Builders of service and research robots need a left hand that picks up, holds and carries everyday objects sized for people. They buy through dealers, who also repair, so a dealer must be able to change a finger or its motor with hand tools, and to swap the closed hand on the arm in minutes.

The product is a five-fingered robotic hand with touch sensing. Each finger curls on its own; the thumb bends and swings across the palm. The forearm has no spare room, so everything that moves or controls the hand must be inside it. A grip must hold when power fails. Knocks on the backs of the fingers are common. Use is indoors and dry.

The forearm is given: six M4 threads on a 51 mm circle, a 31.5 mm centring boss, and a 3 mm dowel on the same circle toward the back of the hand. It brings 24 V and RS485 on a four-pin, A-coded M8 plug.

We are a precision machining and assembly shop. Hands are built at benches without automation, and tooling must pay back within two years.

| Target | Value |
|---|---|
| Volume | 1,000 a year |
| Cost to make | 1,900 euros at most |
| Height from forearm face | 225 mm at most |
| Width, without thumb | 95 mm at most |
| Mass | 800 g at most |
| Supply | 24 V, 48 W at most |
| Force at a straight finger's pad; thumb's pad | 4.5 N; 10 N |
| Load borne by a straight index, middle or ring finger, at middle joint or pad | 80 N |
| Speed, empty: finger knuckle; thumb swing | 90°/s; 100°/s |
| Travel: knuckles; thumb swing | 65°; 80° at least |
| Touch on fingertips and palm | 0.1 to 25 N |

**Design reasoning**

**What the loads ask**

Two cases size the hand. Gripping asks 4.5 N at a finger's pad and 10 N at the thumb's. Carrying asks a straight finger to bear 80 N, eighteen times what it has to press. The drives should therefore not see the carrying load: stops and links must take it. At the middle finger's pad, 198 mm above the forearm, 80 N also bends the wrist with 16 N m.

**Six motors for eleven joints**

Four fingers with two joints each, and a thumb with three, make eleven joints. A motor at each would be simplest to control. But a 12 mm gearmotor is 31 mm long, and four of them across the knuckles would need 124 mm in a hand 95 mm wide. Five more motors at 16 g would also add 80 g and much of the cost. I use six: one for each finger, one to bend the thumb and one to swing it. Links couple the remaining joints.

Cords from motors in the palm would be lighter, but they stretch and need retensioning at the dealer's. Rigid links do not, and self-locking drives are meant to hold a grip without power.

**A screw to keep the grip**

Each finger has a No. 4-40 lead screw that pulls a brass nut rod. Its lead angle is 4.7°, against a friction angle of about 8.5° at a coefficient of 0.15, so at that friction it holds without current.

With the motor in line below the screw, its 31 mm and its 8.8 mm shaft would end about 10 mm under the palm's floor at the little finger. The hand would grow to about 214 mm, and the lever on the wrist with it. I lay the motor behind the screw instead, at 10 mm centres, with a pair of equal spur gears.

At 0.73 A the motor gives 0.73 × 4.3 mN m × 13, or 41 mN m; about 30 mN m reaches the screw, which pulls 94 N. At the shortest lever, 10.7 mm, that is 1.0 N m. After guide, pins and spring I rate the knuckle at 0.7 N m. The coupled fingertip moves its pad as if on a 134 mm lever, so the pad presses 0.7 / 0.134 = 5.2 N.

An F3-8M thrust bearing takes the pull, and an F3-6M takes a push. A reamed aluminium housing guides the rod.

**Fingers that bear 80 N and give way to knocks**

Two parallel bars run from the fingertip to the fixed knuckle base and curl the tip as the knuckle bends. They also carry a load on the pad. Among the fingers that must bear 80 N, index and ring have the shortest lever about the middle joint, 5.4 mm: 80 N × 39.5 / 5.4 = 585 N. The two free eyes leave 4.3 mm² of stainless steel, so they see 135 MPa. I estimate 580 MPa in the rivets, which is why they are of case-hardened 16MnCr5.

The base segment's skirt lands on a ledge of the knuckle base when the finger is open, and this takes the load off the screw.

The drive link pulls on one end of a slot in the base segment. A finger hit from behind slides along 3 to 5.5 mm of slot and folds away. A spring cartridge between the bars opens it again and takes up the play.

**The thumb**

The same screw drive, shortened and geared 25:1, sits inside the thumb. It pulls 164 N and gives 1.4 N m at the bend. The pad's effective lever is longest with the thumb open, about 134 mm, which leaves 10.4 N.

I give the swing 90°, and it must also hold itself. Spur gears of the same ratio could be driven backward and would need a brake. A single-start worm with a lead angle of 4.8° does not at the same friction. A 47:1 motor gives it 92 mN m; 92 mN m × 32 × 0.35 efficiency is 1.0 N m, rated at 0.8 N m after bushes and boot. The wheel is a bronze sector of 11 teeth, since a quarter turn needs no more. A chloroprene boot covers the moving root.

**Frame, skin and wrist**

One milled 6061-T6 frame, 7 mm thick, 5 mm at the outer fingers and 2.5 to 3.5 mm at the floors of the drives' pockets, carries the finger drives and knuckle bases. Aluminium here serves the mass limit. The covers are PC-ABS, 1.5 mm at the back and 1.2 mm under the palm's silicone skin. Three stays pass between the finger drives and stand the palm shell on the frame, so the grip does not rest on a thin wall.

A flange stays on the forearm. The neck slides over its 40 mm spigot and is held by four radial M3 screws. The M8 socket's barrel drops into a notch in the spigot, so the hand goes on one way only.

**Making a thousand**

Covers are moulded, since their shapes would be slow to mill. Finger segments, knuckle bases and tip roots are investment cast in steel and finished only where they fit. The 10,000 gears are sintered, the 5,000 drive links are moulded from metal powder, and the 10,000 coupling bars are laser cut, so their lengths need no tools. Housings are milled in our own shop.

The cost aim decides how much is shared: one gear and one drive link serve all five digits, index and ring finger are alike, and all six motors are of one size with three gearheads.

**Touch, leads and current**

Bought film arrays lie under the five caps and the palm skin. Each finger's thin tail runs inside it over two formers of 3 mm radius. As the finger closes, one pays out what the other takes up.

All six motors at their limits could draw up to 4.26 A at 13.2 V, or 56 W. The controller is to hold the sum to 3.2 A, 42 W, which leaves about 6 W for conversion and logic; the model still has 12 V and 3.6 A. Positions are counted from the end stops, so the hand has to home at every start. After a power cut this would open a held grip and drop the load, so the controller is to wait with its motors still and home only on the host's command, given once any load rests on a support; not in the model yet, and to be tested with a full grip.

**Assembly and the dealer's bench**

Each finger is built with its drive and set into the frame from the front, with four screws from behind. Rim, board, palm shell with swing drive, neck, thumb and back cover follow. The closed hand leaves the arm by four screws and a plug.

Changing a finger needs no rivet drilled, but back cover, board, neck, palm shell and rim must come off first. I accept that for a slim palm.

**Check against the brief**

- Volume: not shown; the processes suit 1,000 a year, but the bench hours have to be worked out.
- Cost: not costed. Six motors, shared pieces and bar blanks without tools serve it. Prices and bench time have to be summed, and the tooling's payback within two years worked out.
- Height: met, 204 mm.
- Width: met, about 83 mm over palm and open little finger.
- Mass: met. The design figure is 640 g; a sum over the pieces comes nearer 700 g with the flange, still to be weighed.
- Supply: to be tested; 42 W for the motors leaves about 6 W for losses and logic.
- Pad forces: fingers met by calculation, 5.2 N; thumb 10.4 N by calculation, a thin margin, to be tested.
- 80 N on a straight finger: bars at 135 MPa, under 304's yield of about 205 MPa if both pull alike; uneven pull, the eyes' notches, fatigue and the rest of the path, from fingertip and rivets to the knuckle base's screws, to be worked out and tested.
- Finger speed: missed at the model's 12 V, to be tested at 13.2 V. At 12 V the screw would run 21.2 mm/s unloaded and need 18.3 mm for 78°, a mean of 90°/s with nothing to spare for friction. I keep the 13:1 gearhead for its force, so the motors' rail is to be set to 13.2 V: 90 × 1.1 = 99°/s unloaded. The motor's maker has still to allow 28,600 rpm; held to 26,000 rpm, the fingers would miss the target. The current sum is to be held to 3.2 A for the higher rail; the five motors of a full grip take up to 5 × 0.6 = 3.0 A of it at their rated torques, so their pad forces are to be tested together.
- Swing speed: 114°/s unloaded by calculation at 13.2 V, where 12 V would give 104°/s, with little to spare; to be tested.
- Travel: met, 75 to 78° and 90°.
- Touch: the arrays are rated 0.1 to 25 N; through the rubber, to be tested.
- Holding without power: not shown. Screw and worm angles hold at a friction of 0.15, but both are greased; below about 0.085 they would no longer hold by themselves, so to be tested when run in. If they slip, they need a smaller lead or a brake.
- Knocks from behind: the slots let the fingers fold; to be tested.
- Forearm and plug: met, with six holes on 51 mm, a 31.5 mm bore, a 3 mm dowel hole and a four-pole, A-coded M8 socket; motors and controller are inside the hand.
- Swap on the arm in minutes: four screws and a plug, to be timed.
- Repair with hand tools: met for a finger; for its motor met with the finger open, not yet with it closed. A bare motor would need its gear bonded on at the dealer's, so the spare is a whole drive with its gears bonded in our shop, dearer than a bare motor but joined to the finger by one pin. With the finger closed this pin sits 3 mm inside the drive's guide, so a way to wind the nut out by hand has to be found, and the change also tried on a motor that died in a fist.

Two weak spots remain. The swing's peak torque on a fully bent thumb puts an estimated 210 MPa into its stainless body, which yields at about 205 MPa. This stays open: before release its 1.2 mm cheeks must be thickened or cast in a stronger steel. And the links are open to the air, so the hand must stay dry.

design.py (build123d, millimetres) builds the pieces and their assembly, and ends with product, the parts list, where each made piece names the folder of its shop programs. Its other words: bodies: what moves as one, the first standing still; joins: how the copies of a body hold; joints: a tree, each at 0 in the pose drawn; flexible: thin and springy; stops: copies that meet at the end of a range; loops: pins that close a linkage; couples: gears, screws, belts and cables; followers: pushed along until they touch; springs: their two ends; cables: drawn only; order: each copy with the way it comes from, and how far; show: about six seconds of the product at work; stands: false if it is held, hung or bolted down; mounted: what a wall, door or bench holds; hosted: borne by the machine named in part_of; slings: cloth or cord fast to two bodies; bends: pressed aside as the other moves; part_of: the larger machine; yearly: how many are made in a year; spec: the ratings, loads, sizes and flows of such a product; drives: what moves each axis; tools: tool points with their payload. Part 1 of 4:

FILE: design.py
"""Left five-finger linkage hand: six gearmotors move eleven joints."""

import math
from bisect import bisect
from collections import namedtuple
from functools import cache
from itertools import accumulate

from build123d import *


Bore = namedtuple("Bore", "d at along depth kind mouth", defaults=("drill", 0))  # kind: drill, flat (bottomed), ream or tap; mouth: countersink or lead-in
Finger = namedtuple("Finger", "x y z fan length tip travel")
Drive = namedtuple("Drive", "column out rod low high ears")
Bearing = namedtuple("Bearing", "name bore outside width washer", defaults=(0,))  # only a thrust bearing has washers
Tip = namedtuple("Tip", "rows dome hem facet tang_y tang_w dots film")
UP, DOWN, RIGHT, LEFT, BACK, FRONT = (0, 0, 1), (0, 0, -1), (1, 0, 0), (-1, 0, 0), (0, 1, 0), (0, -1, 0)
LOW = (Align.CENTER, Align.CENTER, Align.MIN)
PITCH = {1.6: 0.35, 2: 0.4, 2.5: 0.45, 3: 0.5, 4: 0.7, 2.845: 0.635, 10: 0.75}  # ISO coarse threads, No. 4-40 UNC, M10 fine
CLEAR = {1.6: 1.8, 2: 2.2, 2.5: 2.7, 3: 3.4, 4: 4.5}
SUNK_HEAD = {1.6: (3, 0.96), 2: (3.8, 1.2), 2.5: (4.7, 1.5), 3: (5.6, 1.65), 4: (7.5, 2.2)}  # DIN 965: across, high
SEAT_HEAD, SLEEVE_HEAD = (5, 0.6), (4, 0.5)  # M2 wafer heads, which bear flat on plastic

# Pivots
PIN, KNUCKLE_PIN = 2, 2.5
RUN, TIGHT, SEAT = 0.03, -0.02, -0.01  # reamers over and under size, for m6 dowels and for ball bearings
RIVET_D, RIVET_HEAD, RIVET_HEAD_H = 1.98, 3.6, 0.45
TENON_HOLE, TENON_D, TENON_BORE, ROLL_D, ROLL_H = 1.5, 1.48, 0.9, 2.6, 0.35  # a rivet's hollow end beyond its shoulder, and the rim that is rolled on it
STEEL_ROLL_D = 2.1  # the fingers' rivets carry the passive load: they are of case-hardened steel with a soft end, which is rolled less far
LEAD_IN = 0.3  # at the mouth of a fit
SIDE_PLAY = 0.15  # a side, between cast faces

# Fingers. A finger's frame stands on the floor of its fork: z along the finger, y to the back of the hand. Pairs are (y, z).
FINGERS = {
    "index": Finger(-25.5, -8.5, 103, -3.5, 49, "long", 78),
    "middle": Finger(-7.5, -5.5, 104.5, 0.5, 54, "long", 78),
    "ring": Finger(11, -6, 101.5, 4.5, 49, "long", 75),
    "little": Finger(28.5, -7.5, 97.5, 7.5, 45, "short", 76),
}
INDEX, MIDDLE, RING, LITTLE = HAND = list(FINGERS.values())
FORK_PIN, DRIVE_PIN = (0, 4), (-0.5, 22)
# The drive pin pulls on the lower end of a slot: a finger that is pushed from behind folds away, and its spring opens it again
YIELD_W, YIELD_LEAN, YIELD_TRAVEL = 2.06, 4, {45: 3, 49: 4.5, 54: 5.5}  # by the finger's length; short of the spring's sleeve
KNUCKLE, ANCHOR = (10.5, 12.5), (15.5, 19.5)  # the knuckle's pivot and the coupling bars' fixed pin
JOINT_Y = 4  # the middle joint lies at (JOINT_Y, length)
LUG = (-7.7, 2.3)  # the bars' pin, from the middle joint
EYE_T, EAR_W, BAR_T, BAR_W, BAR_END = 1.5, 5.2, 1, 2.3, 2.1
INSIDE_W, CHEEK_W, KNUCKLE_W = 8.7, 14, 11.8  # base segment: between its walls, over the middle joint, over the knuckle lugs
HEEL_Z = 21
SEGMENT_ROWS = [(-0.25, 7, -3.6, 17.8), (0.03, 7.2, -4.3, 17.8), (0.2, 6.7, -4.5, 15.6), (0.4, 6.1, -4.5, 12.3), (0.58, 5.9, -4.5, 9.9), (0.8, 6.4, -4.7, 8.8), (0.97, 7, -4.8, 8.7), (1.2, 7, -4.8, 8.7)]
SEGMENT_WALLS, SEGMENT_FRONT = (1.4, 1.6, 1.6, 1.6, 1.4), -3  # the back wall at the inner rows, and the room's front
ROOM_R = 0.8  # in the room's back corners, which the coupling bars and the tip root's boss pass
SKIRT = [(-6, 23), (-1.5, 18.4), (3, 16.9), (8, 17.6), (13, 20), (20, 24.2)]
WINDOW = [(-2.9, -2.5), (-3.6, -7), (-5.6, -11), (-10, -14.3)]  # edge of the palm-side window, from the middle joint
NOTCH_W, NOTCH_Z, JOINT_R, KNUCKLE_R = 6.2, 28.5, 3.2, 3.2
BASE_W, BASE_TOP, BASE_FRONT, TOE_Y, TOE_T = 11, 4, 4, -1, 2.5
BASE_SCREWS_Z = (-7, 0)
HEEL_STOP, HEEL_GAP = (17.7, 16.2), 0.03  # the ledge on which an open finger's skirt lands, from and to y
LINK_W, LINK_FOOT_W, LINK_NECK_W, LINK_R, LINK_HEAD_R = 5.2, 3.6, 2, 1.9, 1.7
LINK_NECK, LINK_WINDOW = (3, 4.6), (7, 11.5)  # from the fork's pin
# Spring cartridge
SLEEVE_D, SLEEVE_BORE, SLEEVE_EYE_D, SLEEVE_EYE, SLEEVE_END, SLEEVE_FLOOR = 5, 4.3, 4.2, 4, 20.8, 4.8
PLUNGER_D, PLUNGER_BORE, PLUNGER_DEEP, PLUNGER_EYE, PLUNGER_IN = 4.2, 3.5, 13.8, 5.2, 3  # the plunger bottoms before the spring is solid
SPRING_D, SPRING_WIRE, SPRING_COILS, SPRING_FREE = 3.3, 0.35, 35, 40.5  # greased music wire, EN 10270-1 DH: 2.4 N open, 4.2 N in a fist, a third of its strength
STEM_D, STEM_L, STEM_HEAD, STEM_HEAD_T = 2.4, 14, 4.1, 0.4  # the guide, on whose head the spring stands, leads it into the plunger's mouth
# A fingertip's tail lies on a former before the middle joint and on one behind the knuckle. As the finger closes, the one pays out what the other takes up, within 1 mm
FORMER_R, TIP_FORMER, TIP_FORMER_TOP, KNUCKLE_FORMER = 3, (-5.8, 3.3), 5.6, (12.5, 12.4)
FORMER_GAP, CARTRIDGE_LEAN = 2.4, 20  # from the axis of an open finger's spring cartridge to the formers
# Fingertips, from the middle joint. rows: z, half width, front, back; hem and facet: (y, z); dots: first z, rows, dots across; film: width, upper end
TIPS = {
    "long": Tip([(1, 7, -8.6, 4.6), (10, 7.1, -9.4, 3.8), (20, 7, -11.4, 1.8), (28, 6.8, -14.2, -1.4), (34.5, 6.5, -17, -4.9), (45.5, 6.2, -19.2, -7.8)], 6,
                ((4.5, 3), (-9.4, 10)), [(-6, 4), (-8.6, 20), (-16.4, 39.5), (-20, 47)], 0.6, 5.2, (25, 8, 4), (6, 41)),
    "short": Tip([(1, 7, -8.6, 4.6), (10, 7.1, -9.4, 3.9), (16, 6.9, -11.3, 2.1), (21, 6.7, -13.9, -1.3), (31.5, 6.3, -16.4, -4.6)], 6,
                 ((4.5, 3), (-9.4, 10)), [(-6, 4), (-8.3, 16), (-13.6, 25.5), (-17.5, 33)], 0.6, 5.2, (16, 5, 4), (6, 26.5)),
    "thumb": Tip([(1, 8.3, -14.8, 3.5), (8, 8.7, -15.2, 2.9), (13, 8.6, -14.8, 2.1), (17, 8.4, -13.9, 1.4), (28, 7.8, -12.5, 0.6)], 7,
                 ((3.6, 3.3), (-14.5, 5.5)), [(-12, 1), (-11.8, 14), (-9.6, 21), (-6.5, 30)], -0.6, 9, (12, 7, 5), (8, 23.5)),
}
DOT_R, DOT_HIGH, DOT_PITCH = 0.7, 0.25, 2.2
HEM_H, HEM_STEP = 0.9, 0.2
CAP_WALL, CAP_STRETCH, SEAT_WALL = 1.2, 0.2, 1.6  # rubber is drawn so much a side into what it grips
BEAD_Z, BEAD_H = (14.2, 15.4), 0.35  # the seat's bead, behind which the cap catches
SEAT_RIB = 1.2  # between the two hollows in the seat's back
SEAT_R, TANG_R = 0.8, 0.9  # in the corners of the seat's hollows and socket; on the tang's edges, which clear them
SLOT_ROOF, SLOT_FLOOR = 8.6, 8  # of the slots in tip root and knuckle base
TANG_T, TANG_FOOT, TANG_TOP, TANG_LEAN, TANG_SCREW_Z = 4, 6, 15.5, 10, 11

# Screw drives. A drive's frame stands on its motor face, z along the lead screw
# Height of the guide; nut's foot when run out; nut's foot to the fork's floor; nut's foot at its two stops; whether the block has ears
DRIVES = {"finger": Drive(31.5, 18.5, 24, 0.24, 18.9, False), "thumb": Drive(19.5, 10.8, 17.5, 1.04, 10.67, True)}
MODULE, GEAR_TEETH, GEAR_T, BACKLASH = 0.5, 20, 3, 0.06
CENTRES = MODULE * GEAR_TEETH
MOTOR_D, MOTOR_L, MOTOR_BOSS, MOTOR_BOSS_H, MOTOR_HOLES, MOTOR_SHAFT_L, SWING_SHAFT_L = 12, 31, 4, 0.8, 8.5, 8.8, 18.5
MOTOR_TAPPED, SWING_TAIL_L = 2.6, 2.6
SHAFT, SHAFT_FLAT = 3, 1
BLOCK_W, BLOCK_T, BLOCK_BACK = 13, 4.7, 16.5
PILOT_H, PILOT_PLAY = 0.8, 0.04  # under the block, it centres the gear cover on the screw
EARS_Y, EARS_PLAY = (1.7, 4.2), 0.02  # beside the thumb's screw, they pass its thrust to notches in the body's cheeks
COLUMN_W, COLUMN_FRONT, COLUMN_BACK, COLUMN_R = 11, -4.3, 3.8, 4
GUIDE_D, SHOULDER_Z = 6.5, -0.6
ROD_D, NUT_L, FORK_SLOT, FORK_T, FORK_R, FORK_FLATS = 6.46, 6, 3.8, 4.6, 2, 4
KEY_FLAT, KEY_FROM = 2, 1.8
SCREW_D, COLLAR_D, GEAR_GAP = 2.845, 5.5, 0.3
SCREW_LEAD = PITCH[SCREW_D]
JOURNAL_D, TAIL_D, END_FLOAT = 2.98, 1.98, 0.15  # the screw floats between its two thrust bearings; its tail slides in a radial one
COVER_POCKET, COVER_FLOOR, COVER_BOSS, COVER_SCREW_X, BLOCK_SCREW_X, BLOCK_SCREW_Z = 11.4, 0.9, 8.2, 4.9, 3.2, -2.3
THRUST, COUNTER, RADIAL = Bearing("F3-8M", 3, 8, 3.5, 1), Bearing("F3-6M", 3, 6, 2.8, 0.8), Bearing("MR52ZZ", 2, 5, 2.5)
PILOT_Z = -BLOCK_T - PILOT_H
GEAR_Z = PILOT_Z - GEAR_GAP - GEAR_T
POCKET_Z = GEAR_Z - GEAR_GAP
COUNTER_Z = GEAR_Z - END_FLOAT - COUNTER.width
TAIL_Z = COUNTER_Z - 0.15 - RADIAL.width
COVER_Z = TAIL_Z - 0.8
FINGER_DRIVE_Z = -DRIVES["finger"].out - DRIVES["finger"].rod
BASE_BOTTOM = FINGER_DRIVE_Z + DRIVES["finger"].column

# Thumb. The swing frame stands on the swing axis, x outward; the thumb's frame has z along it and y to its back.
SWING_AT, SPREAD, SWING_RANGE = (-19, -25), 17, (0, 90)
ROOT_Z, RISE, BEND_RANGE = 45, 51, (-10, 25)
THUMB_ROOT, THUMB_ANCHOR = (-6, -2), (10, 1)
THUMB_JOINT, THUMB_LUG = (5, 66), (-5.3, 67)
THUMB_DRIVE = (-6.3, 20)
BRACKET_W, THUMB_BAR_W, THUMB_BAR_END, THUMB_ROOT_W = 13.2, 3, 2.4, 12.8
BODY_IN, BODY_T, BODY_STEP, BODY_WEB = 15.8, 1.2, (53, 58), (13, 24)
THUMB_SLEEVE = [(40, 21.6, -11.9, 11.6), (65, 21, -11, 10.2)]  # z, width, front, back
BARB_H, BARB_L = 0.7, 1.4  # the boot's lip sits behind it
TONGUE_W, TONGUE_END = (9, 8), (15.1, -1)  # on the sleeve's back, it keeps the boot off the bars' pivot
THUMB_SLEEVE_WALL, THUMB_SLEEVE_R, THUMB_SLEEVE_END, THUMB_SLEEVE_SCREW, THUMB_PAD = 1.15, 6, ((-11, 61.3), (11, 64.3)), (3.6, 49), 18.4
SLEEVE_LAND_W, SLEEVE_LAND_PLAY = 5.6, 0.1  # inside the sleeve, under each screw
CHEEK_FRONT = (-2.6, 23, 2)  # round corner beyond the notch for the drive's ear
PAD_RIB = (6.7, 2.3)  # inside each cheek, from the thread of the sleeve's screw up to the bridge: its face and its front
BRIDGE_FRONT, BRIDGE_Z, BRIDGE_R = 4, (52, 60), 0.8  # beyond the motor it ties the cheeks together against the swing's side force
# Worm drive, in the swing frame
WORM_MODULE, WHEEL_TEETH, WHEEL_T, WHEEL_HUB = 0.6, 32, 3.6, 11
SECTOR_TEETH, SECTOR_TURN = 11, -45  # the teeth that a quarter turn needs; the middle one meshes at half swing
WORM_D, WORM_L, WORM_FACE, WORM_HUB, WORM_Z, WORM_FLOAT = 7.2, 7, 6.6, 5.2, 33, 0.06
CUP_D, CUP_SEAT, CUP_DEEP, CUP_FLOOR, CUP_SPIGOT, CUP_SPIGOT_L = 7.5, 6.1, 2.4, 0.7, 5, 1.6  # a cup at each end of the worm seats its thrust bearing and carries the shaft
SHIM_T = 0.2  # in each cup; the two are picked from 0.1 to 0.3, in steps of 0.05, for 0.03 to 0.08 of float
WORM_CHAMFER = 1  # it takes the feather edge off the thread's ends
WORM_Y = -(WORM_MODULE * WHEEL_TEETH + WORM_D) / 2
WORM_LEAD = math.pi * WORM_MODULE
WORM_ANGLE = math.degrees(math.atan(WORM_MODULE / WORM_D))
MOUNT_Z, MOUNT_ARM, MOUNT_NOSE, MOUNT_FACE, MOUNT_COLLAR, MOUNT_FOOT_Z = (27, 39), 3, 5.2, -9.7, -16.4, 26.5
WHEEL_ROOM, COLLAR_FRONT = (-8.8, -11), -5.4  # floors beside and at the mesh
TAIL_R, STOP_FACE, STOP_BACK, STOP_TOP = 3.6, -3.7, -7.1, 43  # the bracket's tail meets one face of the mount's lug at each end of the swing
MOUNT_SCREWS, MOUNT_PINS = [(-12.8, -17.5), (-24.3, -4.1)], [(-12.5, -9), (-24.3, -9.3)]
SPINDLE_D, SPINDLE_END_D, SPINDLE_FLAT, SPINDLE_PLAY, SWING_FLOAT = 5, 4, 2, 0.02, 0.15
SPRING_PIN_D, SPRING_PIN_L, SPRING_PIN_WALL, SPRING_PIN_CHAMFER, SPRING_PIN_SLOT = 2, 10, 0.4, 0.45, 0.24  # ISO 8752; the peak torque takes 400 of its 2820 N
BUSH_D, BUSH_FLANGE, BUSH_FLANGE_T = 7, 9, 0.5
BRACKET_Z = MOUNT_Z[1] + BUSH_FLANGE_T
# Boot. Each ring of its envelope: centre, bearing and rise of its normal, half width, half height
BOOT_RINGS = [((-15.8, -5.4, 43.6), 66, 0, 16.6, 20.6), ((-19.4, -12.2, 43.3), 66, 0, 19, 21.6), ((-21.4, -16.7, 43.1), 64.5, 0, 19.6, 22.5), ((-25.3, -23.2, 44.3), 56, 0, 19.3, 23), ((-30.5, -28.7, 48.3), 49.5, 7, 17.8, 22.3)]
BOOT_CONE = [(21, 36, 22, 16.4, 18.2, 2.7), (32, 25, 39, 13.4, 14.4, 3.1), (43.5, SPREAD, RISE, 12.4, 13.3, 3.3)]  # along the thumb, bearing, rise, half width, half height, fullness
BOOT_FULL = 2.4
BOOT_CREASES = {2: (2, 8.5, 140), 3: (1.5, 6.5, 190)}  # after these rings: depth toward the palm; on the outer side, which the swing draws flat; that side, in degrees round a ring
BOOT_WALL, BOOT_CUFF = 0.8, 1.7  # chloroprene of 40 Shore A, which bears grease and takes glue
THUMB_HOLE = ((-18.3, -13, 43.3), 66, 0, 15.8, 19.4, 2.7)  # the palm shell's window, like a ring; the boot's flange is bonded on the shell all round it

# Palm. Each row: z, x0, x1, front, back, fullness of back and front
SEAM_Y, SEAM_GAP = 2, 0.1
PALM_ROWS = [(*row, SEAM_Y) for row in [
    (19, -21.3, 21.3, -22.3, 22.3, (2, 2)), (23, -25.6, 25.9, -22, 22.4, (2.05, 2.05)), (28, -29.3, 29.6, -21.5, 22.4, (2.2, 2.2)), (35, -32.5, 32.8, -20.5, 22.3, (2.4, 2.4)),
    (45, -35, 35.2, -19.3, 22.4, (2.7, 2.8)), (60, -37, 37.9, -18.2, 22.2, (2.75, 3.4)), (76, -38.2, 39.5, -17.6, 22, (2.75, 3.7)), (90, -38.5, 40, -17.2, 21.2, (2.8, 3.7)),
    (104, -38.2, 40.2, -16, 19, (3, 3.5)), (116, -37.6, 40.2, -15, 16.6, (3.3, 3.4)), (126, -37, 40, -14, 14.8, (3.4, 3.4))]]
SKIN_T, SKIN_LIP, FILM_T, SHELL_T, BACK_T, BOND = 1.2, 1, 0.3, 1.2, 1.5, 0.03  # walls and glue lines
SHELL_EDGE = SEAM_Y - SEAM_GAP - SKIN_LIP - BOND
SKIN_TOP = [(-42, 96), (-24, 96.3), (-10, 97.7), (3, 97.3), (16, 94.5), (27, 90.8), (34, 89.2), (44, 88)]  # (x, z)
SHELF = [(-42, 100), (-26, 99.8), (-12, 101.3), (-2, 101.3), (11, 98.8), (24, 94), (32, 92.6), (44, 94)]
BACK_TOP = [(-42, 116), (-26, 121), (-8, 123), (11, 120.5), (29, 116), (44, 113.5)]
RIB_WAVE = [(-40, 8.1), (-25, 8.2), (-8, 8.8), (8, 7.6), (22, 4.4), (33, 1), (42, 0)]
RIB_Z, RIB_PITCH, RIB_FADE, RIB_R, RIB_SIDE_Y = 83.4, 4.7, 0.065, 0.9, -2
SKIN_SEAM_X, SKIN_SEAM_Z, SKIN_SEAM_W, SKIN_SEAM_DEEP = -31.5, 50, 0.4, 0.25  # from the rim down into the boot
RIB_ENDS = (-37, -37, -22, -14.5, -10.5, -7, -2.5, 2, 6.5, 11.5)
FILM_R, FILM = 2, [(29, 45), (30, 81), (-20, 87), (-20, 80), (10.5, 45)]  # the palm's touch array
PALM_LEAD = (11, 44.3)
# Three stays on the shell pass between the drives and stand on the frame, which so takes the grip. Each one's lower and upper z at the frame, and at the shell
STAYS, STAY_FRONT, STAY_T = [((69, 87), (64, 96.5)), ((66, 91), (46, 96.5)), ((62, 81.5), (42, 93.5))], -19, (1, 1.5)
SHELL_R = 0.6  # where stays and bosses leave the shell's wall
RELIEF_PLAY, RELIEF_RUN = 0.25, 3  # a hollow in the shell's wall clears the little finger's gear cover, and runs out at both ends
SHELL_GATE = (-6, 97)  # behind the skin, the shell's upper edge is cut level here, so that its gate's stub has 0.8 under the rim
HORNS = [(-36.2, -45, 117), (38.2, 45, 114)]  # inner face, outward, top
COVER_GAP, RIM_PLAY = 0.2, 0.35  # at the ends of the moulded covers; round the knuckle bases
RIM_BEVEL, RIM_WALL_Y, RIM_WALL_H, RIM_HOLE, RIM_TOOTH = 2, 4, 9, 7.4, (2, 115)
RIM_WALL_X = (-30, 33)
RIM_TEETH = [(-16.8, 5.4, 113, 120.5), (2, 4.6, 117.5, 121.5), (21.1, 5.2, 108, 116)]  # between the knuckles they lean back to the cover: x, width, knee, top
TOOTH_TOP_W, TOOTH_LEAN = 3.2, 7
RIM_PAD, RIM_PAD_Y, RIM_PAD_R = (36.4, 102.8), -0.5, 2.1  # beside the little finger; its screw holds the back cover's corner
RIM_SCREWS = [(2, 107), (-16.3, 91), (18.8, 86)]
# Frame, board and their screws: (x, z), in the foot (x, y)
FRAME_Y, FRAME_BACK, FRAME_WING, FRAME_EAR, FOOT_Y, FOOT_T, ARCH_W, ARCH_Z = 6.5, 13.5, 11.5, 8.5, -1, 6, 11, 45.5
WELL_Y = FRAME_BACK + 1.3  # floor of the back cover's screw wells
FOOT_SCREWS = [(x, y) for x in (-9.5, 9.5) for y in (2.5, 9.5)]
FOOT_PINS, LOCATING_L = [(-11.5, 6), (11.5, 6)], 6
SHELL_SCREWS = [(-33.2, 80), (34.5, 78), (21.5, 30.5)]
BACK_SCREWS = [(-16.5, 97.5), (19.7, 94), (-23.5, 37.5), (23.5, 37.5)]
BOARD_W, BOARD_Z, BOARD_T, BOARD_Y, BOARD_CORNER, BOARD_BAY = 44, (29, 85), 1, 14.3, (7, 14), (14, 48)
BOARD_SCREWS = [(-16, 39.5), (16, 39.5), (0.5, 72)]
PLUG_L, PLUG_H, PLUG_OUT = 5.6, 2.9, 0.4  # JST SH, mated
ZIF_L, ZIF_W, ZIF_H, ZIF_MOUTH = 4, 4, 1, 2.6  # for a flex tail of 0.5 mm pitch
# Sockets: reference, ways, place on the board's edge, the way its mouth looks (degrees from +x). The supply's plug has a seventh, empty way, and so fits no motor's socket
SOCKETS = [*((f"J{k + 1}", 6, (x, BOARD_Z[1]), 90) for k, x in enumerate((-15, -5, 5, 15))),
           *((f"J{k + 5}", 6, (side * BOARD_BAY[0] / 2, 34), 90 + 90 * side) for k, side in enumerate((-1, 1))), ("J7", 7, (-0.5, BOARD_BAY[1]), 270),
           *((f"J{k + 8}", 4, (side * BOARD_W / 2, z), 90 - 90 * side) for k, (side, z) in enumerate(((-1, 76.5), (-1, 71), (1, 71), (1, 76.5)))),
           *((f"J{k + 12}", 4, (side * BOARD_BAY[0] / 2, 43), 90 + 90 * side) for k, side in enumerate((-1, 1)))]

# Wrist
NECK_D, NECK_TOP_D, NECK_KNEE, NECK_R, WRIST_Z = 49, 44.5, 9.5, 20, 20
NECK_BLEND, NECK_BLEND_R = (46, 17), 8  # from this diameter and height the shoulder runs hollow into the palm
FLANGE_D, FLANGE_T, FLANGE_PCD = 60, 2.5, 51
FLANGE_SINK_D, FLANGE_SINK_DEEP = 8, 0.35  # a bore over each countersink keeps the head 0.15 under the neck's seat
MARK_D, MARK_DEEP = 1.5, 0.2  # a nick in the flange's edge, under the last radial screw
NECK_TOP_T, NECK_ROOM, NECK_HOLE = 3, 38, 11
SPIGOT_D, SPIGOT_BORE, SPIGOT_Z, SPIGOT_PLAY, FLANGE_SCREW_L = 40, 31.5, 11, 0.06, 8  # the bore centres the flange on a boss of the forearm
FLANGE_PIN = 3  # hole at the back for the forearm's dowel
RADIAL_Z, RADIAL_TURNS = 6.8, (45, 135, 225, 315)
PORT_Y, PORT_Z, PORT_PLAY = 23, 11, 0.1  # the M8 socket is screwed into the neck's back; its barrel keys the neck in a notch of the spigot
# M8 A-coded panel socket (IEC 61076-2-104): seat at z = 0, the plug comes from +z
M8_THREAD, M8_MATE, M8_FLANGE, M8_FACE, M8_TAIL, M8_CORE, M8_DEEP, M8_SPOT = 10, 8, 13, 3, 12, 5.4, 7, 1.24
SUPPLY_D, MOTOR_LEAD_D, ENCODER_Z = 2.4, 1.2, MOTOR_L - 2.5  # leads, and where a motor's leaves it
FLEX_T = 0.06  # a touch array's tail: one layer of rolled copper in the middle of polyimide, 1.5 wide; its bare end, 2.5 x 0.3, passes every slot on edge


# ---------------------------------------------------------------- sketching and lofting


def outline(*circles):
    """The face inside a belt that runs anticlockwise round circles (u, v, r): r > 0 bulges, r < 0 is a hollow, none a corner."""
    ring = [(Vector(c[0], c[1]), c[2] if len(c) > 2 else 0) for c in circles]
    runs = []
    for (a, ra), (b, rb) in zip(ring, ring[1:] + ring[:1]):
        turn = math.atan2(b.Y - a.Y, b.X - a.X) - math.acos((ra - rb) / (b - a).length)
        out = Vector(math.cos(turn), math.sin(turn))
        runs.append((a + out * ra, b + out * rb))
    edges = []
    for (a, b), (c, _) in zip(runs, runs[1:] + runs[:1]):
        edges += [Edge.make_line(a, b), *([Edge.make_tangent_arc(b, (b - a).normalized(), c)] if (c - b).length > 1e-6 else [])]
    return Face(Wire(edges))


def wave(points, *corners):
    """The face between a spline through points and straight lines over corners."""
    path = [points[-1], *corners, points[0]]
    return Face(Wire([Edge.make_spline([Vector(p) for p in points]), *(Edge.make_line(a, b) for a, b in zip(path, path[1:]))]))


def height(points, x):
    """Where the spline through points (x, z) passes x."""
    curve, low, high = Edge.make_spline([Vector(p) for p in points]), 0, 1
    for _ in range(16):
        low, high = ((low + high) / 2, high) if (curve @ ((low + high) / 2)).X < x else (low, (low + high) / 2)
    return (curve @ low).Y


def along_x(face, x0, x1, mode=Mode.ADD):
    """Extrudes a sketch in (y, z)."""
    return extrude(Plane.YZ.offset(x0) * face, x1 - x0, dir=RIGHT, mode=mode)


def across(face, width, mode=Mode.ADD):
    return along_x(face, -width / 2, width / 2, mode)


def along_y(face, y0, y1, mode=Mode.ADD):
    """Extrudes a sketch in (x, z)."""
    return extrude(Plane.XZ.offset(-y0) * face, y1 - y0, dir=BACK, mode=mode)


def along_z(face, z0, z1, mode=Mode.ADD):
    return extrude(Plane.XY.offset(z0) * face, z1 - z0, dir=UP, mode=mode)


def disc(u, v, d):
    return Face(Wire.make_circle(d / 2, Plane((u, v, 0))))


def oblong(u0, u1, v0, v1, r=0):
    return outline((u0 + r, v0 + r, r), (u1 - r, v0 + r, r), (u1 - r, v1 - r, r), (u0 + r, v1 - r, r))


def turned(profile):
    """Revolves an anticlockwise profile of (diameter, z) about z. A third number is the radius of an arc that ends there, hollow if negative."""
    points = [Vector(d / 2, z) for d, z, *_ in profile]
    edges = []
    for a, b, (_, _, *radius) in zip(points[-1:] + points, points, profile):
        rise = radius and radius[0] * (1 - math.sqrt(1 - ((b - a).length / (2 * radius[0])) ** 2))
        edges.append(Edge.make_three_point_arc(a, (a + b) / 2 + (b - a).normalized().cross(Vector(UP)) * rise, b) if radius else Edge.make_line(a, b))
    return revolve(Plane.XZ * Face(Wire(edges)), Axis.Z)


def core_depth(hole):
    """A tap's hole is drilled two pitches deeper than its thread."""
    return hole.depth + 2 * PITCH[hole.d]


def cut_holes(holes):
    for hole in holes:
        with Locations(Plane(hole.at, z_dir=hole.along)):
            Cylinder(hole.d / 2, hole.depth, align=LOW, mode=Mode.SUBTRACT)
            if hole.kind == "tap":
                Cylinder((hole.d - PITCH[hole.d]) / 2, core_depth(hole), align=LOW, mode=Mode.SUBTRACT)
            if hole.mouth:
                add(Solid.make_cone(hole.mouth / 2 + 0.3, hole.d / 2, (hole.mouth - hole.d) / 2 + 0.3, Plane.XY.offset(-0.3)), mode=Mode.SUBTRACT)


def pivot(at, width, d=PIN + RUN, side=1, lead=LEAD_IN):
    """A reamed hole across a link; its pin comes in from that side in x."""
    return Bore(d, (side * width / 2, *at), (-side, 0, 0), width, "ream", d + 2 * lead)


def rivet_holes(at, width, cheek, side=1):
    """In a fork: the shank passes the cheek on that side, the tenon the other."""
    return [pivot(at, width, side=side, lead=LEAD_IN / 2)._replace(depth=cheek + 0.1), Bore(TENON_HOLE, (-side * width / 2, *at), (side, 0, 0), cheek + 0.1)]


def sunk(size, at, along, depth, flush=True):
    """Where the wall has no room for a flush head, its rim stands a quarter of a millimetre proud."""
    head, high = SUNK_HEAD[size]
    return Bore(CLEAR[size], at, along, depth, "drill", round((size + 2 * high if flush else head) + 0.1, 1))


def head_recess(at, out, head):
    """Moulded room for an M2 screw with a wafer head, whose top lies at that place."""
    wide, high = head
    profile = [(0, -4), (CLEAR[2], -4), (CLEAR[2], -high), (wide + 0.2, -high), (wide + 0.4, 4), (0, 4)]
    return facing(at, out) * Solid.revolve(Plane.XZ * Face(Wire.make_polygon([(d / 2, z) for d, z in profile])), 360, Axis.Z)


def pierce(shape, start, way):
    """Where a ray from start first meets the shape."""
    return min((point for point, _ in shape.find_intersection_points(Axis(start, way)) if (point - Vector(start)).dot(Vector(way)) > 0), key=lambda p: (p - Vector(start)).length)


def biggest(shape):
    return max(shape.solids(), key=lambda s: s.volume)


def section(x, y0, y1, z0, z1, n, mid, slope):
    """The outline across X at x: y0 to y1 wide at height mid, z0 to z1 high. n: 2 an ellipse, 3 full, 6 nearly square; (above, below). Both halves lean in from mid by slope, the draft."""
    y, half, edges = (y0 + y1) / 2, (y1 - y0) / 2, []
    for high, power in zip((z1 - mid, z0 - mid), n):
        lean = min(slope * abs(high), 0.6 * half)
        turns = [k * math.pi / 400 for k in range(401)]
        rise = [abs(math.sin(t)) ** (2 / power) if 0 < k < 400 else 0 for k, t in enumerate(turns)]
        fine = [Vector(x, y + (half - lean * r) * math.copysign(abs(math.cos(t)) ** (2 / power), math.cos(t)), mid + high * r) for t, r in zip(turns, rise)]
        run = [0, *accumulate((b - a).length for a, b in zip(fine, fine[1:]))]
        spots = [(bisect(run, s := run[-1] * k / 12) - 1, s) for k in range(1, 12)]
        points = [fine[0], *(fine[i] + (fine[i + 1] - fine[i]) * ((s - run[i]) / (run[i + 1] - run[i])) for i, s in spots), fine[-1]]
        ways = [Vector(0, -lean, way * high).normalized() * (run[-1] / 12) for way in (1, -1)]
        edges.append(Edge.make_spline(points, ways, parameters=list(range(13)), scale=False))
    return Wire(edges)


def between(rows, steps, stations):
    """Rows of numbers at stations along the steps, on curves that pass through the given ones and never overshoot them."""
    rates = [[(v - u) / h for u, v in zip(a, b)] for a, b, h in zip(rows, rows[1:], steps)]
    slopes = [rates[0], *([2 * p * q / (p + q) if p * q > 0 else 0 for p, q in zip(a, b)] for a, b in zip(rates, rates[1:])), rates[-1]]
    out = []
    for s in stations:
        k = 0
        while k < len(steps) - 1 and s > steps[k]:
            s, k = s - steps[k], k + 1
        t, h = s / steps[k], steps[k]
        out.append([(1 + 2 * t) * (1 - t) ** 2 * a + t * (1 - t) ** 2 * h * p + t * t * (3 - 2 * t) * b + t * t * (t - 1) * h * q for a, b, p, q in zip(rows[k], rows[k + 1], slopes[k], slopes[k + 1])])
    return out


def even(rows, steps, count):
    return between(rows, steps, [i * sum(steps) / (count - 1) for i in range(count)])


def body(rows, wall=0, dome=0, draft=1.5, count=20):
    """A smooth solid along z through rows (z, x0, x1, front, back, fullness, widest y). With wall: what lies that far inside it. dome closes the upper end."""
    near = lambda rows, k: (rows[max(k - 1, 0)], rows[min(k + 1, len(rows) - 1)])
    rows = [(r[0], *(r[i] + wall * math.hypot(1, (b[i] - a[i]) / (b[0] - a[0])) * (1 if i % 2 else -1) for i in range(1, 5)), *r[5], r[6]) for k, r in enumerate(rows) for a, b in [near(rows, k)]]
    if dome:
        z, x0, x1, y0, y1, *fullness, mid = rows.pop()
        lean = 0.8 * (mid - rows[-1][-1]) / (z - dome - rows[-1][0])
        for f in (1, 0.97, 0.9, 0.8, 0.65, 0.5, 0.3, 0.12):
            rise = (dome - wall) * math.sqrt(1 - f * f)
            y = mid + lean * rise * (1 - 0.3 * rise / dome)
            rows.append((z - dome + rise, x0 * f, x1 * f, y + (y0 - mid) * f, y + (y1 - mid) * f, *(2 + (n - 2) * f for n in fullness), y))
    rows = even(rows, [math.hypot(b[0] - a[0], max(abs(v - u) for u, v in zip(a[1:5], b[1:5]))) for a, b in zip(rows, rows[1:])], count)
    upright = Plane((0, 0, 0), UP, BACK)
    return Solid.make_loft([upright * section(*r[:5], r[5:7], r[7], math.tan(math.radians(draft))) for r in rows])


def hose(rings):
    """A smooth solid through closed rings of points, which may fan out."""
    side = Face.make_surface_from_array_of_points(rings, tol=0.02, min_deg=3)
    return Solid(Shell([side, *(Face(Wire([edge])) for edge in side.edges() if (edge @ 0 - edge @ 1).length < 0.01)])).fix()


def gear_face(teeth, module=MODULE, shift=0):
    """Involute teeth of 20 degrees, one on +x; shift in mm."""
    pitch = module * teeth / 2
    base, root, crest = pitch * math.cos(math.radians(20)), pitch - 1.25 * module + shift, pitch + module + shift
    involute = lambda r: math.tan(math.acos(base / r)) - math.acos(base / r)
    half = lambda r: (math.pi * module / 2 + 2 * shift * math.tan(math.radians(20)) - BACKLASH) / (2 * pitch) + involute(pitch) - involute(max(r, base)) + 0.2 * module / r * (r == root < base)
    polar = lambda r, a: Vector(r * math.cos(a), r * math.sin(a))
    radii, edges = [root, *(max(root, base) + (crest - max(root, base)) * k / 4 for k in range(1, 5))], []
    for k in range(teeth):
        a, step = 2 * math.pi * k / teeth, 2 * math.pi / teeth
        rise, fall = [polar(r, a - half(r)) for r in radii], [polar(r, a + half(r)) for r in radii[::-1]]
        edges += [Edge.make_spline(rise), Edge.make_three_point_arc(rise[-1], polar(crest, a), fall[0]), Edge.make_spline(fall),
                  Edge.make_three_point_arc(fall[-1], polar(root, a + step / 2), polar(root, a + step - half(root)))]
    return Face(Wire(edges))


def d_shape(d, flat):
    """A shaft's section, its flat toward +y."""
    x = math.sqrt(d * d / 4 - flat * flat)
    return Face(Wire([Edge.make_line((x, flat), (-x, flat)), Edge.make_three_point_arc((-x, flat), (0, -d / 2), (x, flat))]))


def d_bore(d, flat, z0, z1):
    """For a shaft with a flat, with a lead-in at each end."""
    along_z(d_shape(d + 0.06, flat + 0.05), z0, z1, Mode.SUBTRACT)
    for z, into in ((z0, UP), (z1, DOWN)):
        add(Solid.make_cone(d / 2 + LEAD_IN, flat, d / 2 + LEAD_IN - flat, Plane((0, 0, z), z_dir=into)), mode=Mode.SUBTRACT)


# ---------------------------------------------------------------- places


def finger_place(f):
    return Pos(f.x, f.y, f.z) * Rot(0, f.fan, 0)


def link_place(a, b):
    """From (y, z) point a, with z toward b."""
    return Pos(0, *a) * Rot(-math.degrees(math.atan2(b[0] - a[0], b[1] - a[1])), 0, 0)


def spot(place, *point):
    return tuple((place * Pos(*point)).position)


def way(place, *direction):
    return tuple((place * Pos(*direction)).position - place.position)


def facing(at, out):
    """A screw's place: its head looks out."""
    return Plane(at, z_dir=out).location


def in_sunk(size, hole):
    """A countersunk screw's place, with its cone seated."""
    return facing(hole.at, -Vector(hole.along)) * Pos(0, 0, SUNK_HEAD[size][1] - (hole.mouth - size) / 2)


def lug(length):
    return JOINT_Y + LUG[0], length + LUG[1]


STAND = Pos(0, 0, FLANGE_SCREW_L - FLANGE_T + FLANGE_SINK_DEEP + (FLANGE_SINK_D - 4) / 2 - SUNK_HEAD[4][1])
SWING = Pos(*SWING_AT) * Rot(0, 0, 180 + SPREAD)
THUMB_IN_SWING = Pos(0, 0, ROOT_Z) * Rot(0, 90 - RISE, 0) * Rot(0, 0, -90) * Pos(0, -THUMB_ROOT[0], -THUMB_ROOT[1])
THUMB = SWING * THUMB_IN_SWING
LINK_L = math.dist(FORK_PIN, DRIVE_PIN)
THUMB_FORK_PIN = (THUMB_DRIVE[0], THUMB_LUG[1] - math.sqrt(LINK_L ** 2 - (THUMB_LUG[0] - THUMB_DRIVE[0]) ** 2))
SLOT_W = EYE_T + 2 * SIDE_PLAY
CHEEK_T = (CHEEK_W - INSIDE_W) / 2
BARS_W = EAR_W + 2 * (SIDE_PLAY + BAR_T)
THUMB_BARS_W = BRACKET_W + 2 * (SIDE_PLAY + BAR_T)
BODY_W = BODY_IN + 2 * BODY_T
SPRING_SEAT = SLEEVE_FLOOR + STEM_HEAD_T
SPRING_L = round(SLEEVE_END - PLUNGER_IN - SPRING_SEAT + PLUNGER_DEEP, 1)


# ---------------------------------------------------------------- fingers


def segment_rows(length):
    return [(HEEL_Z + share * (length - HEEL_Z), -half, half, front, back, (6.5, 3), (front + back) / 2 - 1) for share, half, front, back in SEGMENT_ROWS]


@cache
def segment_outside(length):
    """The base segment before it is hollowed: a waisted body with a skirt, a scooped window and two knuckle lugs."""
    window = [(JOINT_Y + y, length + z) for y, z in WINDOW]
    with BuildPart() as outside:
        add(body(segment_rows(length), draft=0))
        across(wave(SKIRT, (20, 0), (-6, 0)), 20, Mode.SUBTRACT)
        with BuildSketch() as scoop:
            add(wave(window, (-8, length + 10), (12, length + 10), (12, length - 1), (JOINT_Y + JOINT_R, length + 1.5), (JOINT_Y, length)))
            add(disc(JOINT_Y, length, 2 * JOINT_R), mode=Mode.SUBTRACT)
        across(scoop.face(), 20, Mode.SUBTRACT)
        across(outline((*KNUCKLE, KNUCKLE_R), (12.5, 22), (3.5, 20)), KNUCKLE_W)
        groove = outline((*DRIVE_PIN, 1.6), (DRIVE_PIN[0] + 1.2, DRIVE_PIN[1] + 7.5, 1.3))  # the drive pin's end runs in it
        along_x(groove, KNUCKLE_W / 2 - 0.2, 9, Mode.SUBTRACT)
        along_x(groove, -9, 0.2 - KNUCKLE_W / 2, Mode.SUBTRACT)
    return outside.part


@cache
def segment_room(length):
    """The room for bars and spring, which widens toward the knuckle, and the notch for the drive link."""
    backs = [(z, back - wall) for (z, _, _, _, back, *_), wall in zip(segment_rows(length)[1:], SEGMENT_WALLS)]
    backs = [(4, backs[0][1] + 0.5), *backs, (length + 8, backs[-1][1])]
    with BuildPart() as room:
        loft([Plane.XY.offset(z) * outline((INSIDE_W / 2 - 2.8, SEGMENT_FRONT + 2.8, 2.8), (INSIDE_W / 2 - ROOM_R, back - ROOM_R, ROOM_R), (ROOM_R - INSIDE_W / 2, back - ROOM_R, ROOM_R), (2.8 - INSIDE_W / 2, SEGMENT_FRONT + 2.8, 2.8)) for z, back in backs], ruled=True)
        along_y(outline((NOTCH_W / 2, 4), (NOTCH_W / 2 - 2, NOTCH_Z - 2, 2), (2 - NOTCH_W / 2, NOTCH_Z - 2, 2), (-NOTCH_W / 2, 4)), -7, 0)
    return room.part


def segment_holes(length):
    return [pivot(KNUCKLE, KNUCKLE_W, KNUCKLE_PIN + TIGHT, lead=LEAD_IN / 2), *rivet_holes((JOINT_Y, length), CHEEK_W + 0.1, CHEEK_T)]


def yield_end(length):
    return tuple(Vector(DRIVE_PIN) + Vector(0, YIELD_TRAVEL[length] + RUN).rotate(Axis.Z, -YIELD_LEAN))[:2]


def make_base_segment(length):
    with BuildPart() as segment:
        add(segment_outside(length))
        add(segment_room(length), mode=Mode.SUBTRACT)
        across(outline((*DRIVE_PIN, YIELD_W / 2), (*yield_end(length), YIELD_W / 2)), 20, Mode.SUBTRACT)
        cut_holes(segment_holes(length))
    return segment.part


BASE_HOLES = [pivot(KNUCKLE, INSIDE_W - 2 * SIDE_PLAY, KNUCKLE_PIN + RUN), pivot(ANCHOR, EAR_W, side=-1), *(Bore(2.5, (0, BLOCK_BACK, z), FRONT, 6.5, "tap") for z in BASE_SCREWS_Z)]


def behind_eye(pivot):
    """The room that the spring cartridge leaves for a former."""
    return Pos(*pivot) * Rot(0, 0, CARTRIDGE_LEAN) * oblong(FORMER_GAP, 60, -40, 40)


@cache
def base_outside(stock=0):
    """The foot's flanks and back fit the frame's pocket: they are cast with stock, and milled."""
    with BuildPart() as base:
        across(outline((TOE_Y, BASE_BOTTOM), (BLOCK_BACK + stock, BASE_BOTTOM), (BLOCK_BACK + stock, BASE_TOP), (BASE_FRONT + 4, BASE_TOP), (BASE_FRONT, 0),
                       (BASE_FRONT - 1, BASE_BOTTOM + TOE_T + 1, -1), (TOE_Y, BASE_BOTTOM + TOE_T)), BASE_W + 2 * stock)
        across(outline((BASE_FRONT + 4, BASE_TOP), (BLOCK_BACK - 0.5, BASE_TOP), (*ANCHOR, 2.2), (*KNUCKLE, 3)), EAR_W)
        across(outline(ANCHOR, (HEEL_STOP[0] - 0.1, ANCHOR[1] - 0.5), *((y, height(SKIRT, y) - HEEL_GAP) for y in HEEL_STOP)), EAR_W)
        across(disc(*KNUCKLE, 4.8), INSIDE_W - 2 * SIDE_PLAY)
    return base.part


@cache
def base_slots():
    """Between the ears, for the plunger and, over its former, the sensor's tail; between the toes, for the nut rod."""
    with BuildSketch() as former:
        add(outline((KNUCKLE[0], SLOT_FLOOR - 1), (BLOCK_BACK, SLOT_FLOOR - 1), (*KNUCKLE_FORMER, FORMER_R)))
        add(behind_eye(KNUCKLE), mode=Mode.INTERSECT)
    with BuildPart() as slots:
        across(oblong(-3, 20, SLOT_FLOOR, 25), SLOT_W)
        across(former.face(), SLOT_W, Mode.SUBTRACT)
        along_z(outline((3.6, -3), (0, 0, 3.6), (-3.6, -3)), BASE_BOTTOM - 1, BASE_BOTTOM + TOE_T + 1.5)
    return slots.part


def make_knuckle_base():
    with BuildPart() as base:
        add(base_outside())
        add(base_slots(), mode=Mode.SUBTRACT)
        cut_holes(BASE_HOLES)
    return base.part


LINK_HOLES = [pivot((0, 0), LINK_FOOT_W), pivot((0, LINK_L), LINK_W)]


@cache
def link_blank():
    with BuildPart() as link:
        across(outline((0, 0, LINK_R), (0, LINK_L, LINK_HEAD_R)), LINK_W)
        for side in (1, -1):
            with Locations(Rot(0, 0, 90 - 90 * side)):
                add(Solid.extrude(Plane.XZ.offset(3) * outline((LINK_FOOT_W / 2, -3), (4, -3), (4, LINK_NECK[1]), (LINK_NECK_W / 2, LINK_NECK[1]), (LINK_NECK_W / 2, LINK_NECK[0]), (LINK_FOOT_W / 2, LINK_NECK[0])), (0, 6, 0)), mode=Mode.SUBTRACT)
        along_y(outline((0, LINK_WINDOW[0] + 1, 1), (0, LINK_WINDOW[1] - 1, 1)), -3, 3, Mode.SUBTRACT)
    return link.part


def make_drive_link():
    with BuildPart() as link:
        add(link_blank())
        cut_holes(LINK_HOLES)
    return link.part


def bar_length(length):
    return math.dist(ANCHOR, lug(length))


def bar_outline(centres, width, end):
    """Two eyes on a straight shank, along v."""
    r = 3
    u = width / 2 + r
    v = math.sqrt((end + r) ** 2 - u * u) + 0.05
    return outline((0, 0, end), (u, v, -r), (u, centres - v, -r), (0, centres, end), (-u, centres - v, -r), (-u, v, -r))


def bar_holes(centres):
    """One eye is riveted to its pin's tenon; the other lies free on the second pin's shank."""
    return [Bore(TENON_HOLE, (BAR_T / 2, 0, 0), LEFT, BAR_T), pivot((0, centres), BAR_T, lead=LEAD_IN / 2)]


def make_coupling_bar(centres, width=BAR_W, end=BAR_END):
    with BuildPart() as bar:
        across(bar_outline(centres, width, end), BAR_T)
        cut_holes(bar_holes(centres))
    return bar.part


def rivet_profile(grip, plate):
    """From the flat head to the shoulder, and on through the far plate."""
    half, top = grip / 2, grip / 2 + RIVET_HEAD_H
    return [(0, -top), (RIVET_HEAD - 0.4, -top), (RIVET_HEAD, 0.2 - top), (RIVET_HEAD, -half), (RIVET_D, -half), (RIVET_D, half - plate), (TENON_D, half - plate), (TENON_D, half)]


def make_pivot_pin(grip, plate, roll=ROLL_D):
    """As set: the rolled rim clamps only the far plate, against the shoulder, so the shank keeps its size and the joint its side play."""
    half, rim = grip / 2, grip / 2 + ROLL_H
    with BuildPart() as pin:
        turned([*rivet_profile(grip, plate), (roll, half), (roll, rim - 0.15), (roll - 0.3, rim), (TENON_BORE + 0.3, rim), (TENON_BORE, rim - 0.15), (TENON_BORE, half - 0.2), (0, half - 0.2)])
    return pin.part


def flatten_eye(reach):
    """Two flats make a ball end into an eye."""
    for side in (1, -1):
        along_x(oblong(-4, 4, -4, reach), *sorted((side * EYE_T / 2, side * 4)), Mode.SUBTRACT)


SLEEVE_PROFILE = [(0, -SLEEVE_EYE_D / 2), (SLEEVE_EYE_D, 0, SLEEVE_EYE_D / 2), (SLEEVE_EYE_D, SLEEVE_EYE), (SLEEVE_D, SLEEVE_EYE), (SLEEVE_D, SLEEVE_END), (0, SLEEVE_END)]
SLEEVE_HOLES = [Bore(SLEEVE_BORE, (0, 0, SLEEVE_END), DOWN, SLEEVE_END - SLEEVE_FLOOR, "flat", SLEEVE_BORE + 0.3), pivot((0, 0), EYE_T, lead=LEAD_IN / 2)]


def make_spring_sleeve():
    with BuildPart() as sleeve:
        turned(SLEEVE_PROFILE)
        flatten_eye(SLEEVE_EYE)
        cut_holes(SLEEVE_HOLES)
    return sleeve.part


def plunger_length(length):
    return round(math.dist(KNUCKLE, lug(length)) - SLEEVE_END + PLUNGER_IN, 1)


def plunger_profile(length):
    top = plunger_length(length)
    return [(0, -PLUNGER_D / 2), (PLUNGER_D, 0, PLUNGER_D / 2), (PLUNGER_D, top), (0, top)]


def plunger_holes(length):
    return [Bore(PLUNGER_BORE, (0, 0, plunger_length(length)), DOWN, PLUNGER_DEEP, "flat", PLUNGER_BORE + LEAD_IN), pivot((0, 0), EYE_T, KNUCKLE_PIN + RUN, lead=LEAD_IN / 2)]


def make_spring_plunger(length):
    with BuildPart() as plunger:
        turned(plunger_profile(length))
        flatten_eye(PLUNGER_EYE)
        cut_holes(plunger_holes(length))
    return plunger.part

STEM_PROFILE = [(0, 0), (STEM_HEAD, 0), (STEM_HEAD, STEM_HEAD_T), (STEM_D, STEM_HEAD_T), (STEM_D, STEM_L - 0.6), (STEM_D - 0.5, STEM_L), (0, STEM_L)]


def make_spring_guide():
    with BuildPart() as guide:
        turned(STEM_PROFILE)
    return guide.part


def make_return_spring():
    with BuildPart() as spring:
        Cylinder(SPRING_D / 2, SPRING_L, align=LOW)
        Cylinder(SPRING_D / 2 - SPRING_WIRE, SPRING_L, align=LOW, mode=Mode.SUBTRACT)
    return spring.part


# ---------------------------------------------------------------- fingertips and the thumb's tip


def hem_z(tip, y):
    (y0, z0), (y1, z1) = tip.hem
    return z0 + (z1 - z0) * (y - y0) / (y1 - y0)


def tang_back(tip, z):
    return tip.tang_y - (z - TANG_FOOT) * math.tan(math.radians(TANG_LEAN))


def tang_corners(tip):
    """From the hem behind the tang, over its top, to the hem before it."""
    rise = hem_z(tip, 1) - hem_z(tip, 0)
    low, top = hem_z(tip, tang_back(tip, 0)) / (1 + rise * math.tan(math.radians(TANG_LEAN))), tang_back(tip, TANG_TOP)
    return [(tang_back(tip, low), low), (top, TANG_TOP), (top - TANG_T, TANG_TOP), (tip.tang_y - TANG_T, hem_z(tip, tip.tang_y - TANG_T))]


def tang_screw(tip):
    return Bore(2, (0, tang_back(tip, TANG_SCREW_Z) + 0.3, TANG_SCREW_Z), FRONT, TANG_T + 0.8, "tap")


def tang_edges(root, tip):
    """Along the tang and round its top."""
    return root.edges().filter_by(lambda edge: edge.center().Z > hem_z(tip, edge.center().Y) + 0.1)


ROOT_HOLES = [pivot((0, 0), INSIDE_W - 2 * SIDE_PLAY), pivot(LUG, EAR_W), tang_screw(TIPS["long"])]


@cache
def root_outside():
    tip = TIPS["long"]
    with BuildPart() as root:
        across(outline((0, 0, 2.9), (2.4, hem_z(tip, 2.4)), *tang_corners(tip), (-6.5, hem_z(tip, -6.5)), (*LUG, 2.2), (-4.3, -1.9, -1.6)), EAR_W)
        across(disc(0, 0, 5.4), INSIDE_W - 2 * SIDE_PLAY)
        fillet(tang_edges(root, tip), TANG_R)
    return root.part


@cache
def root_slot():
    """For the spring sleeve's eye and, over its former, the sensor's tail."""
    with BuildSketch() as former:
        add(disc(*TIP_FORMER, 2 * FORMER_R))
        add(behind_eye(LUG), mode=Mode.INTERSECT)
        add(oblong(-13, 5, TIP_FORMER_TOP, SLOT_ROOF), mode=Mode.SUBTRACT)
    with BuildPart() as slot:
        across(oblong(-13, 5, -5, SLOT_ROOF), SLOT_W)
        across(former.face(), SLOT_W, Mode.SUBTRACT)
    return slot.part


def make_tip_root():
    with BuildPart() as root:
        add(root_outside())
        add(root_slot(), mode=Mode.SUBTRACT)
        cut_holes(ROOT_HOLES)
    return root.part


@cache
def tip_body(kind, wall):
    tip = TIPS[kind]
    return body([(z, -half, half, front, back, (2.5, 2.7), (front + back) / 2) for z, half, front, back in tip.rows], wall, tip.dome, count=26)


def below_hem(tip):
    return outline((-30, -10), (15, -10), (15, hem_z(tip, 15)), (-30, hem_z(tip, -30)))


def before_facet(tip, by=0):
    facet = [(y - by, z) for y, z in tip.facet]
    return outline(*facet, (-30, facet[-1][1]), (-30, facet[0][1]))


def facet_y(tip, z):
    return next(y0 + (y1 - y0) * (z - z0) / (z1 - z0) for (y0, z0), (y1, z1) in zip(tip.facet, tip.facet[1:]) if z <= z1)


@cache
def cap_outside(kind):
    """The cap's skin, with the dots of its pad."""
    tip, skin = TIPS[kind], tip_body(kind, 0)
    first, rows, most = tip.dots
    spots = [((k - (most - 1 - row % 2) / 2) * DOT_PITCH, first + row * DOT_PITCH) for row in range(rows) for k in range(most - row % 2)]
    with BuildPart() as cap:
        add(skin)
        points = [pierce(skin, (x, -40, z), BACK) for x, z in spots]
        with Locations(*(p - min(skin.faces(), key=lambda f: f.center().Y if f.geom_type != GeomType.PLANE else 99).normal_at(p) * (DOT_R - DOT_HIGH) for p in points)):
            Sphere(DOT_R, rotation=(0, 90, 90))
    return cap.part


@cache
def bead(kind, more=0):
    with BuildPart() as ring:
        add(tip_body(kind, CAP_WALL - BEAD_H))
        across(oblong(-30, 15, BEAD_Z[0] - more, BEAD_Z[1] + more), 30, Mode.INTERSECT)
    return ring.part


def make_cap(kind):
    """Its pad is thicker, and lies flat on the touch array."""
    with BuildPart() as room:
        add([tip_body(kind, CAP_WALL + CAP_STRETCH), bead(kind, CAP_STRETCH)])
        across(before_facet(TIPS[kind], FILM_T - 0.05), 30, Mode.SUBTRACT)
    with BuildPart() as step:
        across(Pos(0, HEM_H) * below_hem(TIPS[kind]), 30)
        add(tip_body(kind, HEM_STEP), mode=Mode.SUBTRACT)
    with BuildPart() as cap:
        add(cap_outside(kind))
        across(below_hem(TIPS[kind]), 30, Mode.SUBTRACT)
        add(step.part, mode=Mode.SUBTRACT)
        add(room.part, mode=Mode.SUBTRACT)
    return cap.part


@cache
def seat_socket(kind):
    """For the tang, from below."""
    tip, top = TIPS[kind], TANG_TOP + 0.1
    front = max(facet_y(tip, z) for z in (tip.hem[1][1] - 1, top)) + SEAT_WALL - 0.3
    with BuildPart() as socket:
        loft([Plane.XY.offset(z) * oblong(-half, half, y, tang_back(tip, z)) for z, half, y in ((-10, tip.tang_w / 2 + 0.3, front - 0.25), (top, tip.tang_w / 2 + 0.05, front))])
        fillet(socket.edges().filter_by_position(Axis.Z, 0, top + 1), SEAT_R)
    return socket.part


@cache
def seat_hollows(kind):
    """Two hollows in the back keep the walls even; the wall under the touch array is whole."""
    tip, slope = TIPS[kind], math.tan(math.radians(1))
    low, high = TANG_TOP + SEAT_WALL, tip.rows[-1][0] - tip.dome + 1
    half = tip.rows[-1][1] - CAP_WALL - SEAT_WALL - 0.3

    def trough(z, side, end=0):
        floor = facet_y(tip, z) + SEAT_WALL
        corners = [(SEAT_RIB / 2, floor, z), (half, floor, z), (half + 25 * slope, floor + 25, z + end * 25 * slope), (SEAT_RIB / 2 - 12 * slope, floor + 25, z + end * 25 * slope)]
        return Wire.make_polygon([(side * x, y, z) for x, y, z in corners])

    hollows = [Solid.make_loft([trough(low, side, -1), *(trough(z, side) for _, z in tip.facet if low + 1 < z < high - 1), trough(high, side, 1)], ruled=True) for side in (1, -1)]
    return [hollow.fillet(SEAT_R, hollow.edges().filter_by(lambda edge: edge.bounding_box().min.Y < 0)) for hollow in hollows]


def seat_screw(kind):
    """The top of its head lies just under the seat's back."""
    return 0, pierce(tip_body(kind, CAP_WALL), (1.5, 20, TANG_SCREW_Z + 2), FRONT).Y - 0.05, TANG_SCREW_Z


def make_sensor_seat(kind):
    with BuildPart() as seat:
        add([tip_body(kind, CAP_WALL), bead(kind)])
        across(below_hem(TIPS[kind]), 30, Mode.SUBTRACT)
        across(before_facet(TIPS[kind]), 30, Mode.SUBTRACT)
        add([seat_socket(kind), *seat_hollows(kind)], mode=Mode.SUBTRACT)
        add(head_recess(seat_screw(kind), BACK, SEAT_HEAD), mode=Mode.SUBTRACT)
    return seat.part


def make_touch_array(kind):
    """A flat film, stuck on the seat's facets."""
    tip = TIPS[kind]
    wide, top = tip.film
    with BuildPart() as array:
        across(before_facet(tip), wide)
        across(before_facet(tip, FILM_T), wide, Mode.SUBTRACT)
        along_y(outline((-wide / 2, 0), (wide / 2, 0), (wide / 2 - 2.5, top - 2.5, 2.5), (2.5 - wide / 2, top - 2.5, 2.5)), -30, 0, Mode.INTERSECT)
        across(below_hem(tip), 30, Mode.SUBTRACT)
    return array.part


# ---------------------------------------------------------------- screw drives


def block_outline(ears=False):
    half, tip, (front, back), r = BLOCK_W / 2, BODY_W / 2, EARS_Y, 1.6
    ear = [(half + r, front - r, -r), (tip, front), (tip, back), (half + r, back + r, -r)] if ears else []
    return outline((0, 0, half), *ear, (half - 1, BLOCK_BACK - 1, 1), (1 - half, BLOCK_BACK - 1, 1), *((-x, *rest) for x, *rest in ear[::-1]))


def key_z(drive):
    return drive.high + KEY_FROM + PIN / 2


def key_flat(drive):
    """Its two ends, from the nut's foot. They are hollowed to the key pin's radius, and stop the nut on it."""
    return KEY_FROM, key_z(drive) + PIN / 2 - drive.low


KEY_X = KEY_FLAT + PIN / 2 + 0.05
MOTOR_SCREWS = [(side * MOTOR_HOLES / 2, CENTRES) for side in (-1, 1)]
COVER_SCREWS = [(side * COVER_SCREW_X, CENTRES / 2) for side in (-1, 1)]
BLOCK_SCREWS = [(side * BLOCK_SCREW_X, BLOCK_SCREW_Z) for side in (-1, 1)]
MOTOR_SCREW_SEAT = 1.7 - BLOCK_T


def housing_holes(drive):
    under = lambda x, y: (x, y, -BLOCK_T)
    return [Bore(GUIDE_D, (0, 0, drive.column), DOWN, drive.column - PILOT_Z, "ream", GUIDE_D + 0.3),
            Bore(THRUST.outside + RUN, (0, 0, PILOT_Z), UP, SHOULDER_Z - PILOT_Z, "ream", THRUST.outside + 2 * LEAD_IN),
            Bore(MOTOR_BOSS + RUN, under(0, CENTRES), UP, BLOCK_T, "ream"),
            *(Bore(CLEAR[1.6], under(*at), UP, BLOCK_T) for at in MOTOR_SCREWS), *(Bore(3.2, under(*at), UP, BLOCK_T + MOTOR_SCREW_SEAT, "flat") for at in MOTOR_SCREWS),
            *(Bore(1.6, under(*at), UP, BLOCK_T, "tap") for at in COVER_SCREWS),
            *(Bore(2, (x, BLOCK_BACK, z), FRONT, 4.2, "tap") for x, z in BLOCK_SCREWS),
            Bore(PIN + TIGHT, (KEY_X, COLUMN_BACK, key_z(drive)), FRONT, COLUMN_BACK - COLUMN_FRONT, "ream", PIN + LEAD_IN)]


def make_drive_housing(drive):
    half = COLUMN_W / 2
    with BuildPart() as housing:
        along_z(block_outline(drive.ears), -BLOCK_T, 0)
        along_z(disc(0, 0, COVER_POCKET - PILOT_PLAY), PILOT_Z, -BLOCK_T)
        along_z(outline((half - COLUMN_R, COLUMN_FRONT + COLUMN_R, COLUMN_R), (half, COLUMN_BACK), (-half, COLUMN_BACK), (COLUMN_R - half, COLUMN_FRONT + COLUMN_R, COLUMN_R)), 0, drive.column)
        cut_holes(housing_holes(drive))
    return housing.part
